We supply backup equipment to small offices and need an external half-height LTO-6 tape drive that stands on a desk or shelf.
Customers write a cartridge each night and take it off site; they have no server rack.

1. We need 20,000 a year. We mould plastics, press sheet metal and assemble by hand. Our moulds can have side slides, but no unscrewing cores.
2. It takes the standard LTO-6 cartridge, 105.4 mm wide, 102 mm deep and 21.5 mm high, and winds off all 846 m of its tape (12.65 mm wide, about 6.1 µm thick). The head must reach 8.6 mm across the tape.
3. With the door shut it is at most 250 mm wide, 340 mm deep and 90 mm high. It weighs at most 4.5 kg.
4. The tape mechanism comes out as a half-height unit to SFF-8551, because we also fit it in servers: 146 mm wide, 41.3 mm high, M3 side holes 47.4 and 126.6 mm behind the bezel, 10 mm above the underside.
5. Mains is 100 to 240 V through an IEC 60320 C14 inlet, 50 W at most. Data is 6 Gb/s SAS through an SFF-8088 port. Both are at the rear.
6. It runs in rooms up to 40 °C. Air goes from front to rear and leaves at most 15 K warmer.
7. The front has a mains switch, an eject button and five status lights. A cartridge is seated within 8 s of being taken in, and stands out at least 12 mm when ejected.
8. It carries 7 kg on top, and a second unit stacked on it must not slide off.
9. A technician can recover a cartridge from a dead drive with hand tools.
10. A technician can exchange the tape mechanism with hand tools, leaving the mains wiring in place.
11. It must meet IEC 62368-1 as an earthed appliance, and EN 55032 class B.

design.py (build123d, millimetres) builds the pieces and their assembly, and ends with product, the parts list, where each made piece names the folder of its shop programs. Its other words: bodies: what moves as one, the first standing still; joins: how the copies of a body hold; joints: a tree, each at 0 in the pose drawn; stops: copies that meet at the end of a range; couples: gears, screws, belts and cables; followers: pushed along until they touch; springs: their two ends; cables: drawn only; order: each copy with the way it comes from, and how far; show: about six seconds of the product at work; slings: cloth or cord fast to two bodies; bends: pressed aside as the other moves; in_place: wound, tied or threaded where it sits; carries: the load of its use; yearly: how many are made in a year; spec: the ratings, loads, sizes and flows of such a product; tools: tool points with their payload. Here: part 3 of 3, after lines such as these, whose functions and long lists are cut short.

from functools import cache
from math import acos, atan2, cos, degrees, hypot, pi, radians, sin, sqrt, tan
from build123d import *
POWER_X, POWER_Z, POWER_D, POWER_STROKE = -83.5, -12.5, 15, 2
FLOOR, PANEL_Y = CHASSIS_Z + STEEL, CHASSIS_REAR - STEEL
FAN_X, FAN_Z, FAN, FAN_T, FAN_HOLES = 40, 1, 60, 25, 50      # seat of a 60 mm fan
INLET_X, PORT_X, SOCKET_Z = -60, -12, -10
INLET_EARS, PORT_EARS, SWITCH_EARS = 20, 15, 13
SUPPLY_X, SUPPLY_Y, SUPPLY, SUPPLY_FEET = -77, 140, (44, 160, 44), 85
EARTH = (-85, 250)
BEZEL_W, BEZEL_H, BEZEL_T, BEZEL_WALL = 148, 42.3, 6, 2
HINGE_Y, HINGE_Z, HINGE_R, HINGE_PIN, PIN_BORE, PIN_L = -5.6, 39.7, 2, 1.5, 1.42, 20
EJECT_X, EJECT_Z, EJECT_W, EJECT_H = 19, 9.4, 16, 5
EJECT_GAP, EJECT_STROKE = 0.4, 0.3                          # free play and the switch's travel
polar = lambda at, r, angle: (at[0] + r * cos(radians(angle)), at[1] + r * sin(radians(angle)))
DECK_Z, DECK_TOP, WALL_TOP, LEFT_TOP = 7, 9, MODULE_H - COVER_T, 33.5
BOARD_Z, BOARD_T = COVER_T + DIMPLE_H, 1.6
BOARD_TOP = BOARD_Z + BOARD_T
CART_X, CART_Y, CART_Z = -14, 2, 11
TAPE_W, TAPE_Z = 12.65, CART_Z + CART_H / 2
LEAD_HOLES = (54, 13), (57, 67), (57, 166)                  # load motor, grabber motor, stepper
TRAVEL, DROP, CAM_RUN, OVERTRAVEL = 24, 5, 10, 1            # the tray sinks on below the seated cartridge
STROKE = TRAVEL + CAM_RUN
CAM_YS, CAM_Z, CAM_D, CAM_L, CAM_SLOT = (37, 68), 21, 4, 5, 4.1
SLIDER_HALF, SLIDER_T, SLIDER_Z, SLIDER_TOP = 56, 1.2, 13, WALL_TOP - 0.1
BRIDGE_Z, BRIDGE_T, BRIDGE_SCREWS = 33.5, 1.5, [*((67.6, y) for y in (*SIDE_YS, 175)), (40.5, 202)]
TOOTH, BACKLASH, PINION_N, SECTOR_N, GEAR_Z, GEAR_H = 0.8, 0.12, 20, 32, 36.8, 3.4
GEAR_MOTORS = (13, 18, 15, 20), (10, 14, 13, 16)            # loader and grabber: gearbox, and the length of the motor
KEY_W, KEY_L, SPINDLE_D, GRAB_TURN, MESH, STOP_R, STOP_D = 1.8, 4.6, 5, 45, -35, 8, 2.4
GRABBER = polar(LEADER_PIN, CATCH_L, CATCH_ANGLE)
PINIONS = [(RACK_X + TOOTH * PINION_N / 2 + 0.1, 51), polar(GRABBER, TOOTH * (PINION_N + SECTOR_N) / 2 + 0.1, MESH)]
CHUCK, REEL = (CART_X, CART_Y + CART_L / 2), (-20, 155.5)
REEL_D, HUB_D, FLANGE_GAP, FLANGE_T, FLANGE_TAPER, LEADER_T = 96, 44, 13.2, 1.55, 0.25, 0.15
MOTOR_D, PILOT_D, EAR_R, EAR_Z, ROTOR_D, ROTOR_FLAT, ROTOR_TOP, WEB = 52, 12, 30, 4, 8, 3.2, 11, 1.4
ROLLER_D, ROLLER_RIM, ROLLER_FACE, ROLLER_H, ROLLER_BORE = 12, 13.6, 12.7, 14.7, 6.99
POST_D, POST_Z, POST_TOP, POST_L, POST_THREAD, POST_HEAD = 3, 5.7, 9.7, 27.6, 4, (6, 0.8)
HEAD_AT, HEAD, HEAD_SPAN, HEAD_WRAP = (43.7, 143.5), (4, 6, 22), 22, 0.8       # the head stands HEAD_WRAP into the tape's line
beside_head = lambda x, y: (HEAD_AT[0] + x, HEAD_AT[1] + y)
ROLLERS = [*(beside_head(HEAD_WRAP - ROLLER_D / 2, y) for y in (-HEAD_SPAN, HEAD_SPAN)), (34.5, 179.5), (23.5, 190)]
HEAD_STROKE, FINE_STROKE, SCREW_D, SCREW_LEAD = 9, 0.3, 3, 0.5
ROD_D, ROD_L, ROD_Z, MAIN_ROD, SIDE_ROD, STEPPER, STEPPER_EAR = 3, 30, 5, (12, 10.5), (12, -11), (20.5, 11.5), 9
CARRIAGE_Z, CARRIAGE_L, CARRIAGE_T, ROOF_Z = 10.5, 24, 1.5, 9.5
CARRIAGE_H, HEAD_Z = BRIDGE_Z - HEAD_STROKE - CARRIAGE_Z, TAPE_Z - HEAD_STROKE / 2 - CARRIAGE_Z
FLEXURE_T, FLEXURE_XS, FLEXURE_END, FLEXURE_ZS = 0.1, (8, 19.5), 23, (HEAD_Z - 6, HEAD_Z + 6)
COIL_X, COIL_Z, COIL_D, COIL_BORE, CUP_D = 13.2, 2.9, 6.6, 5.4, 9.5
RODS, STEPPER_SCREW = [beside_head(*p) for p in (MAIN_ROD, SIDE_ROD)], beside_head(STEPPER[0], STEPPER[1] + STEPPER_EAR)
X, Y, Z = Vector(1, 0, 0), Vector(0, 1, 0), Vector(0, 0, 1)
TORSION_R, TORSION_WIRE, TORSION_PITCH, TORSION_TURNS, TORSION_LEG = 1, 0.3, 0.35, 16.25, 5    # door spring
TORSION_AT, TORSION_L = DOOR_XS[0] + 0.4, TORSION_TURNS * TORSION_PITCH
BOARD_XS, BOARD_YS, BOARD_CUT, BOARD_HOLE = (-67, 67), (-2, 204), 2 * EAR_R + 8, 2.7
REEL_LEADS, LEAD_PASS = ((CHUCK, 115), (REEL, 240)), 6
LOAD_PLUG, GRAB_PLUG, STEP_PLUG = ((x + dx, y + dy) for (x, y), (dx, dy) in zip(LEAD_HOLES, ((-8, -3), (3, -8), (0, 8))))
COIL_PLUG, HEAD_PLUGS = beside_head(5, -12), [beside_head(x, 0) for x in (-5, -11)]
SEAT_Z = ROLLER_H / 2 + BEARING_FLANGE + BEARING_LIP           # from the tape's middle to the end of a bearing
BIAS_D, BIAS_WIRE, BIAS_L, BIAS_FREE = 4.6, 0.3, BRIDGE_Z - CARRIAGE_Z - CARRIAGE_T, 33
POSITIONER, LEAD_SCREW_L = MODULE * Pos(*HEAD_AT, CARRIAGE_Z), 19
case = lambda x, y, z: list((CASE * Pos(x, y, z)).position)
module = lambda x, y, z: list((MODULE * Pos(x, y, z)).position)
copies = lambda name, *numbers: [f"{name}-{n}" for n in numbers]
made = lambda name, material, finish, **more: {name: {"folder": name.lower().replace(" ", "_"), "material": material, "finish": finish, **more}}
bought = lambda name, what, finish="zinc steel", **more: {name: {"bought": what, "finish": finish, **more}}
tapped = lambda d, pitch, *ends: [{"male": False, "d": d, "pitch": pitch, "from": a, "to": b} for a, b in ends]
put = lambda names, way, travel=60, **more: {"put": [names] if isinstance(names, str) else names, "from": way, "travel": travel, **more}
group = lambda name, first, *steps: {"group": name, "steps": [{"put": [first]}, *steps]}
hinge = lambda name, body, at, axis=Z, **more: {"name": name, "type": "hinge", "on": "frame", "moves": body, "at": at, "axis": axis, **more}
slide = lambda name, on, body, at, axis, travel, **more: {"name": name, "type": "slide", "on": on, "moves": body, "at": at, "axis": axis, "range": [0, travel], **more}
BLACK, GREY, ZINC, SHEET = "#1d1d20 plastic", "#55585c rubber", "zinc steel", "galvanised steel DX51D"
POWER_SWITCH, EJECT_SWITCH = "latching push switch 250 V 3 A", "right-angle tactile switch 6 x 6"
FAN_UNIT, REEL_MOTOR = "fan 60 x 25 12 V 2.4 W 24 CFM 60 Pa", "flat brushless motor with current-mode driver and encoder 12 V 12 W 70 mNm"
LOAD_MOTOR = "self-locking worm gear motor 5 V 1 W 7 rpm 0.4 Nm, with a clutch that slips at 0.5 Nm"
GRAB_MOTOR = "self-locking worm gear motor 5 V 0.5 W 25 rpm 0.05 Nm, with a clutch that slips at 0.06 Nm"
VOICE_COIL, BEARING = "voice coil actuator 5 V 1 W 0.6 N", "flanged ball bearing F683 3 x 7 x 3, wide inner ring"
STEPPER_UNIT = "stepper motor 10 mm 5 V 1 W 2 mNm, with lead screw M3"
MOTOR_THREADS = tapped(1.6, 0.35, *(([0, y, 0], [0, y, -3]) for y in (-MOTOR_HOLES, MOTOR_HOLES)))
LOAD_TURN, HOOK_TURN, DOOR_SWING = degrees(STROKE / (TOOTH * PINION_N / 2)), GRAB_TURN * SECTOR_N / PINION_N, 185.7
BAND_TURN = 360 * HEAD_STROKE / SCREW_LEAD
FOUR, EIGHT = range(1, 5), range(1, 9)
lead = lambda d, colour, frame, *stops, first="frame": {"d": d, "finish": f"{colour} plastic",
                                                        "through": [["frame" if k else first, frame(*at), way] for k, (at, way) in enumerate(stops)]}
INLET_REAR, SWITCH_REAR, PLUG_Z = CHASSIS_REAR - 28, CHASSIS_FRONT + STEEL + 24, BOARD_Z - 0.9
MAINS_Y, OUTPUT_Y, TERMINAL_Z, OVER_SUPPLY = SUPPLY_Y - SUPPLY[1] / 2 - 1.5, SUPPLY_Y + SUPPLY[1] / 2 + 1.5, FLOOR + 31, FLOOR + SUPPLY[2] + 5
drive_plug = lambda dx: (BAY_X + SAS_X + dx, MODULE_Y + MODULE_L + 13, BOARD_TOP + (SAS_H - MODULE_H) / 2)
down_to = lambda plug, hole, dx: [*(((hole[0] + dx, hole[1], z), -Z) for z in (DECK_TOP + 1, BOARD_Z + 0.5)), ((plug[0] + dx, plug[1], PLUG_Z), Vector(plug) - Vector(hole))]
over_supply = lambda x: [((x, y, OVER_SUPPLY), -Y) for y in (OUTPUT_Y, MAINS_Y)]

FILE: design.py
CABLES = [
    # IEC 60320 C14: seen from outside with earth up, the line pin is the left one
    lead(2.4, "brown", case, ((INLET_X + 7, INLET_REAR, SOCKET_Z - 2), -Y), *over_supply(-62), ((POWER_X + 4, SWITCH_REAR, POWER_Z), -Y)),
    lead(2.4, "brown", case, ((POWER_X - 4, SWITCH_REAR, POWER_Z), Y), ((SUPPLY_X + 4, MAINS_Y, TERMINAL_Z), Y)),
    lead(2.4, "blue", case, ((INLET_X - 7, INLET_REAR, SOCKET_Z - 2), -Y), *over_supply(-92), ((-88, MAINS_Y - 10, 10), -Z), ((SUPPLY_X - 4, MAINS_Y, TERMINAL_Z), Y)),
    lead(2.4, "green", case, ((INLET_X, INLET_REAR, SOCKET_Z + 2), -Y), ((INLET_X, EARTH[1] + 3, -18), -Z), ((EARTH[0] + 13, EARTH[1], FLOOR + 3.2), -X)),
    *(lead(1.8, colour, case, ((SUPPLY_X + 1 - 3 * k, OUTPUT_Y, TERMINAL_Z), Y), ((-35, 234 + 2 * k, -6), X), (drive_plug(3 * k - 17), -Y))
      for k, colour in enumerate(("yellow", "black", "black", "red"))),
    *(lead(1.2, colour, case, ((SUPPLY_X + 6 + 3 * k, OUTPUT_Y, TERMINAL_Z + 3), Y), ((-35, 252, 12 + 2 * k), X + Y), ((FAN_X - FAN / 2, PANEL_Y - 10, 14 + 2 * k), X))
      for k, colour in enumerate(("red", "black"))),
    lead(4, "black", case, (drive_plug(12), Y), ((-2.5, 242.5, -12), Vector(-5, 3, 1)), ((PORT_X, PANEL_Y - 32, SOCKET_Z), Y)),
    # The module's leads pass through the board, and are plugged in from below before the bottom cover goes on
    *(lead(0.7, colour, module, ((x + 5 * dx, y - l / 2 - length, BRIDGE_Z - h / 2), -Y), *down_to(plug, hole, dx))
      for (x, y), (_, l, h, length), hole, plug in zip(PINIONS, GEAR_MOTORS, LEAD_HOLES, (LOAD_PLUG, GRAB_PLUG)) for dx, colour in ((-0.6, "red"), (0.6, "black"))),
    *(lead(0.5, colour, module, ((*polar(beside_head(*STEPPER), 4.9, 130), 16.5 - k), Y - X), *down_to(STEP_PLUG, LEAD_HOLES[2], 0.6 * k - 0.9))
      for k, colour in enumerate(("red", "black", "blue", "yellow"))),
    *(lead(0.7, colour, module, *(((*polar(polar(at, r, a), 1.2 * k, a + 90), PLUG_Z), Vector(polar((0, 0), 1, a))) for r in (MOTOR_D / 2 - 0.1, BOARD_CUT / 2 + 5)))
      for at, a in REEL_LEADS for k, colour in enumerate(("red", "black", "white", "blue", "yellow"), -2)),
    *(lead(0.5, colour, module, ((*beside_head(COIL_X + dx, -COIL_D / 2 + 0.1), CARRIAGE_Z + COIL_Z), -Y), *down_to(COIL_PLUG, beside_head(COIL_X - 2, -5), dx), first="head")
      for dx, colour in ((-0.6, "red"), (0.6, "black"))),
    *(lead(0.6, "#c8862a", module, ((*beside_head(2.5, s * HEAD[1] / 2), DECK_TOP + 3), Y * s), ((*beside_head(3, s * 5), BOARD_Z + 0.5), -Z),
           ((x + 1.5, y + s * 4, PLUG_Z), -X), first="head") for s, (x, y) in zip((-1, 1), HEAD_PLUGS))]  # two flat flex circuits with a rolling loop

product = {
    "name": "External half-height LTO-6 tape drive",
    "yearly": 20000,
    "pieces": {
        **made("Base", "PC-ABS V0", BLACK), **made("Lid", "PC-ABS V0", BLACK), **made("Power button", "PC-ABS V0", BLACK),
        **made("Upper bumper", "rubber EPDM", GREY), **made("Lower bumper", "rubber EPDM", GREY),
        **made("Chassis", SHEET, ZINC), **made("Shield", SHEET, ZINC), **made("Cradle", SHEET, ZINC),
        **made("Finger strip", "phosphor bronze", "phosphor bronze", flexible=True),
        **made("Deck", "aluminium A380", "aluminium"), **made("Top cover", SHEET, ZINC), **made("Bottom cover", SHEET, ZINC),
        **made("Bezel", "PC-ABS V0", BLACK), **made("Door", "PC-ABS V0", BLACK), **made("Door spring", "spring steel", "steel", flexible=True),
        **made("Light pipe", "PC", "clear"), **made("Eject button", "ABS", "#a8a8aa plastic"), **made("Controller board", "FR4", "green"),
        **made("Tray", "stainless steel 304", "stainless steel"), **made("Tray spring", "stainless spring steel 301", "stainless steel", flexible=True),
        **made("Cartridge latch", "stainless spring steel 301", "stainless steel", flexible=True),
        **made("Cam slider", "PA6-GF30", BLACK), **made("Bridge", "PBT-GF30", BLACK), **made("Track", "PBT-GF30", BLACK), **made("Pinion", "sintered steel", "steel"),
        **made("Grabber", "acetal (POM)", "white plastic"), **made("Catch", "PC", "white plastic"), **made("Leader", "PET", "#3a2a20 plastic", flexible=True),
        **made("Chuck", "PC", BLACK), **made("Reel", "PC", "#c9d2c4 plastic"),
        **made("Roller", "aluminium 6061-T6", "aluminium"), **made("Roller post", "stainless steel 304", "stainless steel"),
        **made("Roller spring", "spring steel", "steel"), **made("Carriage spring", "spring steel", "steel"),
        **made("Carriage", "PPS-GF40", BLACK, threads=tapped(SCREW_D, SCREW_LEAD, ([*STEPPER, ROOF_Z - 1], [*STEPPER, CARRIAGE_H]))),
        **made("Head holder", "PPS-GF40", BLACK), **made("Flexure", "stainless spring steel 301", "stainless steel", flexible=True),
        **bought("Power switch", POWER_SWITCH, BLACK, grams=12), **bought("Power plunger", POWER_SWITCH, "white plastic", grams=1),
        **bought("Power supply", "enclosed power supply 100-240 V 56 W, 5 V 5.5 A and 12 V 2.4 A, with fuse", grams=380),
        **bought("Fan", FAN_UNIT, BLACK, grams=45), **bought("Fan impeller", FAN_UNIT, BLACK, grams=18),
        **bought("Bay gasket", "conductive foam EMI gasket 3.5 x 3.5, self-adhesive", "grey rubber", material="foam"), **bought("Shield screw", "ISO7380 M3x4"),
        **bought("Rear gasket", "conductive fabric-over-foam EMI gasket 4 x 1.5, self-adhesive", "grey rubber", material="foam"),
        **bought("Mains inlet", "IEC 60320 C14 inlet 250 V 10 A", BLACK, grams=15),
        **bought("SAS port", "SFF-8088 panel connector", grams=30, threads=tapped(3, 0.5, *(([x, 0, 0], [x, -4, 0]) for x in (-PORT_EARS, PORT_EARS)))),
        **bought("Earth stud", "STUD M4x10"), **bought("Toothed washer", "toothed lock washer DIN6798 4.3"),
        **bought("Earth tag", "ring terminal M4", "brass", material="brass C260"), **bought("Earth nut", "ISO4032 M4"),
        **bought("Case screw", "ISO7045 M3x6"), **bought("Chassis screw", "ISO7045 M3x4"), **bought("Module screw", "ISO7045 M3x5"),
        **bought("Fan screw", "TAPPING 4.2x9.5"), **bought("Short screw", "ISO7045 M2.5x5"), **bought("Board screw", "ISO7045 M2.5x6"),
        **bought("Motor screw", "ISO7045 M1.6x4"), **bought("Rotor screw", "ISO7045 M2.5x5"), **bought("Roller nut", "ISO4032 M3"),
        **bought("Door pin", "knurled pin 1.5 x 20", "steel"), **bought("Guide rod", "ISO2338 3x30", "steel"), **bought("Dowel", "ISO2338 3x30", "steel"),
        **bought("Memory reader", "LTO-CM reader module 13.56 MHz 3.3 V 0.2 W, with antenna", BLACK, grams=1.5), **bought("Tray pin", "weld pin 4 x 5", "stainless steel"),
        **bought("Status LED", "LED 0805 green", "clear", grams=0.01), **bought("Eject switch", EJECT_SWITCH, BLACK, grams=0.4), **bought("Eject plunger", EJECT_SWITCH, BLACK, grams=0.1),
        **bought("Controller chip", "tape controller chip BGA256 4 W", BLACK, grams=1.5), **bought("Thermal pad", "thermal pad 17 x 17 x 1.25, 3 W/mK", "grey rubber", material="silicone"),
        **bought("Drive connector", "SFF-8482 board connector", BLACK, grams=3), **bought("Drive lead plug", "SFF-8482 cable plug", BLACK, grams=8),
        **bought("Load motor", LOAD_MOTOR, "steel", grams=22, threads=MOTOR_THREADS), **bought("Load motor shaft", LOAD_MOTOR, "steel"),
        **bought("Grabber motor", GRAB_MOTOR, "steel", grams=9, threads=MOTOR_THREADS), **bought("Grabber motor shaft", GRAB_MOTOR, "steel"),
        **bought("Reel motor", REEL_MOTOR, "steel", grams=80),
        **bought("Reel motor rotor", REEL_MOTOR, "steel", threads=tapped(2.5, 0.45, ([0, 0, ROTOR_TOP], [0, 0, ROTOR_TOP - 6]))),
        **bought("Grommet", "cable grommet 5 x 2", "black rubber", material="rubber"), **bought("Chuck magnet", "bonded ring magnet 28 x 12 x 1.5, 6 N", "steel", grams=5),
        **bought("Bearing outer ring", BEARING, "steel"), **bought("Bearing inner ring", BEARING, "steel"),
        **bought("Tape head", "LTO-6 thin-film head, 16 channels", "#30343a plastic", material="ceramic", grams=2),
        **bought("Voice coil magnet", VOICE_COIL, "steel", grams=2.5), **bought("Voice coil", VOICE_COIL, "copper", grams=0.4),
        **bought("Stepper", STEPPER_UNIT, "steel", grams=4),
        **bought("Lead screw", STEPPER_UNIT, "steel", threads=[{"male": True, "d": SCREW_D, "pitch": SCREW_LEAD, "from": [0, 0, 4], "to": [0, 0, LEAD_SCREW_L]}]),
        **bought("Cartridge", "LTO-6 data cartridge", "#4a2a5a plastic", material="PC", grams=200, prop=True)},
    "bodies": {
        "frame": ["Base-1"],
        "power button": ["Power button-1", "Power plunger-1"], "eject button": ["Eject button-1"], "eject plunger": ["Eject plunger-1"],
        "impeller": ["Fan impeller-1"], "door": ["Door-1", *copies("Door pin", 1, 2)],
        "load pinion": ["Pinion-1", "Load motor shaft-1"], "slider": ["Cam slider-1"],
        "tray": ["Tray-1", "Cartridge latch-1", *copies("Tray spring", 1, 2), *copies("Tray pin", *FOUR)], "cartridge": ["Cartridge-1"],
        "grabber pinion": ["Pinion-2", "Grabber motor shaft-1"],
        "grabber": ["Grabber-1", "Catch-1"],  # once it has hooked the pin, the leader draws the catch out of the grabber and along the grooves to the reel
        "chuck": ["Chuck-1", "Chuck magnet-1", "Reel motor rotor-1", "Rotor screw-1"],
        "reel": ["Reel-1", "Reel motor rotor-2", "Rotor screw-2"],
        "lead screw": ["Lead screw-1"], "carriage": ["Carriage-1", "Voice coil magnet-1", *copies("Flexure", 1, 2)], "head": ["Head holder-1", "Tape head-1", "Voice coil-1"],
        **{f"roller {n}": [f"Roller-{n}", *copies("Bearing outer ring", 2 * n - 1, 2 * n)] for n in FOUR}},
    "joins": [
        ["Lid-1", "Base-1", "snap"], ["Bezel-1", "Deck-1", "snap"], ["Bezel-1", "Top cover-1", "snap"],
        *([f"{name} bumper-{n}", shell, "glue"] for name, shell in (("Upper", "Lid-1"), ("Lower", "Base-1")) for n in FOUR),
        *([strip, "Chassis-1", "glue"] for strip in copies("Finger strip", *range(1, 16))),  # conductive adhesive
        ["Bay gasket-1", "Top cover-1", "glue"], ["Rear gasket-1", "Chassis-1", "glue"],
        *([a, b, "press"] for a, b in (("Power button-1", "Power plunger-1"), ("Light pipe-1", "Bezel-1"), ("Door pin-1", "Door-1"), ("Door pin-2", "Door-1"))),
        ["Earth stud-1", "Chassis-1", "press"],  # clinched by its flush, ribbed head
        ["Drive lead plug-1", "Drive connector-1", "press"],  # held by its contacts, and unplugged by hand
        ["Thermal pad-1", "Controller chip-1", "glue"],  # tacky, and squeezed against the deck
        *([pin, "Deck-1", "press"] for pin in copies("Roller post", *FOUR) + copies("Guide rod", 1, 2) + copies("Dowel", 1, 2)),
        *([f"Bearing outer ring-{n}", f"Roller-{(n + 1) // 2}", "press"] for n in EIGHT),
        *([part, "Controller board-1", "solder"] for part in ("Eject switch-1", "Controller chip-1", "Memory reader-1", "Drive connector-1", *copies("Status LED", *range(1, 6)))),
        *([a, b, "glue"] for a, b in (("Chuck magnet-1", "Chuck-1"), ("Tape head-1", "Head holder-1"), ("Voice coil-1", "Head holder-1"),
                                      ("Voice coil magnet-1", "Carriage-1"), ("Leader-1", "Catch-1"), ("Leader-1", "Reel-1"))),
        *([leaf, "Carriage-1", "glue"] for leaf in copies("Flexure", 1, 2)),  # as are their sprung ends to the head holder: on pegs, in a jig that sets the head's azimuth
        *([f"Rotor screw-{n}", f"Reel motor rotor-{n}", "glue"] for n in (1, 2)),  # epoxy thread lock, which PC bears
        *([f"Roller nut-{n}", f"Roller post-{n}", "glue"] for n in FOUR),  # thread lock, once the roller's height is set
        *([part, "Tray-1", "weld"] for part in ("Cartridge latch-1", *copies("Tray spring", 1, 2), *copies("Tray pin", *FOUR)))],
    "joints": [
        slide("power", "frame", "power button", case(POWER_X, 0, POWER_Z), Y, POWER_STROKE),
        slide("eject", "frame", "eject button", module(EJECT_X, -BEZEL_T, EJECT_Z), Y, EJECT_GAP + EJECT_STROKE),
        slide("eject switch", "frame", "eject plunger", module(EJECT_X, BOARD_YS[0], BOARD_TOP + 4), Y, EJECT_STROKE),
        hinge("fan", "impeller", case(FAN_X, PANEL_Y, FAN_Z), Y),
        hinge("door", "door", module(CART_X, HINGE_Y, HINGE_Z), -X, range=[0, DOOR_SWING]),
        # The cartridge itself pushes the door open on its way out
        hinge("unload", "load pinion", module(*PINIONS[0], GEAR_Z), range=[0, LOAD_TURN], after={"door": 90}, holds_by=["Load motor-1", "Load motor shaft-1"]),
        slide("slider", "frame", "slider", module(CART_X, 60, SLIDER_TOP), -Y, STROKE),
        slide("tray", "slider", "tray", module(CART_X, 52, CAM_Z), (Y * CAM_RUN + Z * DROP).normalized(), hypot(CAM_RUN, DROP)),
        # The rising tray takes up OVERTRAVEL before it lifts the cartridge off its seats
        slide("cartridge", "tray", "cartridge", module(*CHUCK, TAPE_Z), -Y, 100, comes_out=True, after={"door": 90, "unload": LOAD_TURN}, holds_by=["Cartridge latch-1", "Cartridge-1"]),
        hinge("hook", "grabber pinion", module(*PINIONS[1], GEAR_Z), range=[0, HOOK_TURN], holds_by=["Grabber motor-1", "Grabber motor shaft-1"]),
        hinge("grabber", "grabber", module(*GRABBER, TAPE_Z), -Z, range=[0, GRAB_TURN]),
        hinge("chuck", "chuck", module(*CHUCK, ROTOR_TOP)), hinge("reel", "reel", module(*REEL, ROTOR_TOP)),
        hinge("band", "lead screw", module(*beside_head(*STEPPER), TAPE_Z), -Z, range=[0, BAND_TURN]),
        slide("carriage", "frame", "carriage", module(*RODS[0], TAPE_Z), Z, HEAD_STROKE, holds_by=["Lead screw-1", "Carriage-1"]),
        slide("follow", "carriage", "head", module(*beside_head(COIL_X, 0), TAPE_Z), Z, FINE_STROKE, range=[-FINE_STROKE, FINE_STROKE]),
        *(hinge(f"roller {n}", f"roller {n}", module(*ROLLERS[n - 1], TAPE_Z)) for n in FOUR)],
    "stops": [{"joint": "door", "at": 0, "between": ["Door-1", "Bezel-1"]}, {"joint": "door", "at": DOOR_SWING, "between": ["Door-1", "Lid-1"]},
              {"joint": "grabber", "at": 0, "between": ["Grabber-1", "Bridge-1"]}, {"joint": "grabber", "at": GRAB_TURN, "between": ["Catch-1", "Cartridge-1"]},
              *({"joint": "slider", "at": end, "between": ["Cam slider-1", "Deck-1"]} for end in (0, STROKE)),
              {"joint": "carriage", "at": 0, "between": ["Carriage-1", "Deck-1"]}, {"joint": "carriage", "at": HEAD_STROKE, "between": ["Carriage-1", "Bridge-1"]},
              {"joint": "follow", "at": -FINE_STROKE, "between": ["Head holder-1", "Carriage-1"]}, {"joint": "follow", "at": FINE_STROKE, "between": ["Head holder-1", "Voice coil magnet-1"]},
              {"joint": "cartridge", "at": 0, "between": ["Cartridge-1", "Tray-1"]}],
    "couples": [{"follows": "slider", "drive": "unload", "ratio": STROKE / LOAD_TURN, "between": ["Cam slider-1", "Pinion-1"]},
                {"follows": "grabber", "drive": "hook", "ratio": PINION_N / SECTOR_N, "between": ["Grabber-1", "Pinion-2"]},
                {"follows": "carriage", "drive": "band", "ratio": SCREW_LEAD / 360, "between": ["Carriage-1", "Lead screw-1"]}],
    "bends": [["Cartridge latch-1", "Cartridge-1"]],
    "followers": [{"joint": "tray", "between": ["Tray pin-2", "Deck-1"], "toward": -1}, {"joint": "eject switch", "between": ["Eject plunger-1", "Eject button-1"], "toward": -1}],
    "springs": [{"copy": "Door spring-1", "from": ["frame", module(TORSION_AT + TORSION_L, HINGE_Y + TORSION_LEG, HINGE_Z + TORSION_R)],
                 "to": ["door", module(TORSION_AT, HINGE_Y - TORSION_R, HINGE_Z - TORSION_LEG)]},
                *({"copy": f"Roller spring-{n}", "from": ["frame", module(*p, POST_TOP)], "to": ["frame", module(*p, TAPE_Z - SEAT_Z)]} for n, p in enumerate(ROLLERS, 1)),
                {"copy": "Carriage spring-1", "from": ["carriage", module(*RODS[1], BRIDGE_Z - BIAS_L)], "to": ["frame", module(*RODS[1], BRIDGE_Z)]},
                *({"copy": f"Flexure-{n}", "from": ["carriage", module(*beside_head(FLEXURE_XS[1], 0), CARRIAGE_Z + z)],
                   "to": ["head", module(*beside_head(FLEXURE_XS[0], 0), CARRIAGE_Z + z)]} for n, z in enumerate(FLEXURE_ZS, 1))],
    "cables": CABLES,
    "carries": [{"on": copies("Upper bumper", *FOUR), "newtons": 80}],

    "spec": {"size": [225, 298, 79], "grams": 3800, "volts": 230, "watts": 40, "air": {"in": -Y, "watts": 40, "rise": 12},
             "mates": [["Mains inlet-1", "C14"], ["SAS port-1", "SFF-8088"], ["Chassis-1", "fan 60 seat"]],
             "swap": {"pull": -Y, "grip": "Cartridge-1", "release": "eject", "tools": False},  # the button has the load motor bring the cartridge out
             "work": [{"drive": "unload", "by": "motor", "out": "slider", "travel": STROKE, "newtons": 25, "rated": 400}]},
    "slings": [["Leader-1", "reel", "grabber"]],
    "order": [
        group("loader", "Tray-1", put(copies("Tray spring", 1, 2), Z), put(copies("Tray pin", 1, 2), X, 10), put(copies("Tray pin", 3, 4), -X, 10),
              put("Cartridge latch-1", -X, 10), {"put": ["Cam slider-1"], "path": [(Y + Z * DROP / CAM_RUN) * CAM_D / 2, Z * 30]},
              put("Cartridge-1", -Y, 110)),  # the user puts the cartridge in, through the door
        group("head", "Head holder-1", put("Tape head-1", -X, 10), put(["Voice coil-1", "Voice coil magnet-1"], Z, 20)),

        group("carriage", "Carriage-1", put("@head", -X, 25), put("Flexure-1", -Z, 10), put("Flexure-2", Z, 10), put(["Stepper-1", "Lead screw-1"], -Z, 30)),
        *(group(f"roller {n}", f"Roller-{n}", put([f"Bearing outer ring-{2 * n}", f"Bearing inner ring-{2 * n}"], -Z),
                put([f"Bearing outer ring-{2 * n - 1}", f"Bearing inner ring-{2 * n - 1}"], Z)) for n in FOUR),
        group("chuck", "Chuck-1", put("Chuck magnet-1", Z)),
        group("bridge", "Bridge-1", *(put([f"{name} motor-1", f"{name} motor shaft-1"], -Z) for name in ("Load", "Grabber")), put(copies("Motor screw", *FOUR), Z)),
        group("board", "Controller board-1", put(["Eject switch-1", "Eject plunger-1"], Z), put(["Controller chip-1", "Memory reader-1", "Drive connector-1"], Z), put("Thermal pad-1", Z), put(copies("Status LED", *range(1, 6)), Z)),
        group("bezel", "Bezel-1", put(["Light pipe-1", "Eject button-1"], Y), put("Door spring-1", Z), put("Door-1", -Y), put("Door pin-1", -X), put("Door pin-2", X)),
        group("module", "Deck-1", put(copies("Roller post", *FOUR), -Z), put(copies("Guide rod", 1, 2) + copies("Dowel", 1, 2), Z), put(copies("Grommet", 1, 2, 3), Z),
              *(put([f"Reel motor-{n}", f"Reel motor rotor-{n}"], -Z) for n in (1, 2)), put(copies("Short screw", *range(1, 7)), -Z),
              put("Track-1", Z), put("@carriage", Z), put(copies("Short screw", *range(16, 20)), Z), put("Carriage spring-1", Z),
              put("@chuck", Z), put("Reel-1", Z), put(copies("Rotor screw", 1, 2), Z), put(copies("Roller spring", *FOUR), Z),
              *(put(f"@roller {n}", Z) for n in FOUR), put(copies("Roller nut", *FOUR), Z), put("Catch-1", Z), {"put": ["Leader-1"], "in_place": "threaded"},
              put("@bridge", Z), put(copies("Short screw", *range(7, 11)), Z), put("@loader", Z), put("Grabber-1", Z), put(copies("Pinion", 1, 2), Z),
              put("Top cover-1", Z), put(copies("Short screw", *range(11, 16)), Z),
              put("@board", -Z), put("Bottom cover-1", -Z), put(copies("Board screw", *range(1, 11)), -Z), put("Bay gasket-1", -Y), put("@bezel", -Y)),
        group("drive", "Cradle-1", put("@module", Z), put(copies("Module screw", 1, 2), -X), put(copies("Module screw", 3, 4), X)),
        group("chassis", "Chassis-1", put("Earth stud-1", -Z), put(copies("Finger strip", *range(1, 6)), Z),
              put(copies("Finger strip", *range(6, 11)), -X), put(copies("Finger strip", *range(11, 16)), X),
              put("Mains inlet-1", Y), put("SAS port-1", -Y), put(copies("Case screw", 6, 7, 8, 9), Y),
              put(["Fan-1", "Fan impeller-1"], Z, 80), put(copies("Fan screw", *FOUR), Y), put("Rear gasket-1", Y), *(put(part, Z, 80) for part in ("Toothed washer-1", "Earth tag-1", "Toothed washer-2", "Earth nut-1"))),
        {"group": "switch", "steps": [{"put": ["Power switch-1", "Power plunger-1"]}, put("Power button-1", -Y)]},
        group("lid", "Lid-1", put(copies("Upper bumper", *FOUR), Z)),
        {"put": ["Base-1"]}, put(copies("Lower bumper", *FOUR), -Z), put("@chassis", Z, 90), put(copies("Case screw", *FOUR), -Z),
        {"put": ["@switch"], "path": [Y * 20, Z * 70]}, put(copies("Chassis screw", 1, 2), Y, 20),
        put("Power supply-1", Z, 80), put(copies("Chassis screw", 3, 4), Z, 80),
        {"put": ["@drive"], "path": [Y * 26, Z * 80]}, put(copies("Chassis screw", 5, 6), Z, 80), {"put": ["Drive lead plug-1"], "path": [Y * 10, Z * 70]},
        put("Shield-1", Z), put(copies("Chassis screw", 7, 8, 9), Y), put(copies("Shield screw", 1, 2), -Y), put("@lid", Z), put("Case screw-5", Y)],
    "show": [{"move": {"power": POWER_STROKE}, "seconds": 0.3}, {"light": True, "seconds": 0.3}, {"move": {"hook": HOOK_TURN}, "seconds": 0.3},
             {"move": {"fan": 2160, "chuck": 360, "reel": 720, **{f"roller {n}": 720 * HUB_D / ROLLER_D for n in FOUR}, "band": BAND_TURN, "follow": FINE_STROKE}, "seconds": 1.3, "steady": True},
             {"move": {"eject": EJECT_GAP + EJECT_STROKE}, "seconds": 0.2},
             {"move": {"fan": 4320, "chuck": 0, "reel": 0, **{f"roller {n}": 0 for n in FOUR}, "band": 0, "follow": 0, "eject": 0}, "seconds": 0.7, "steady": True},
             {"move": {"hook": 0, "door": 90}, "seconds": 0.4}, {"move": {"unload": LOAD_TURN}, "seconds": 0.9}, {"move": {"cartridge": 70}, "seconds": 0.5},
             {"move": {"cartridge": 0}, "seconds": 0.5}, {"move": {"unload": 0}, "seconds": 0.9}, {"move": {"door": 0}, "seconds": 0.3}],
}
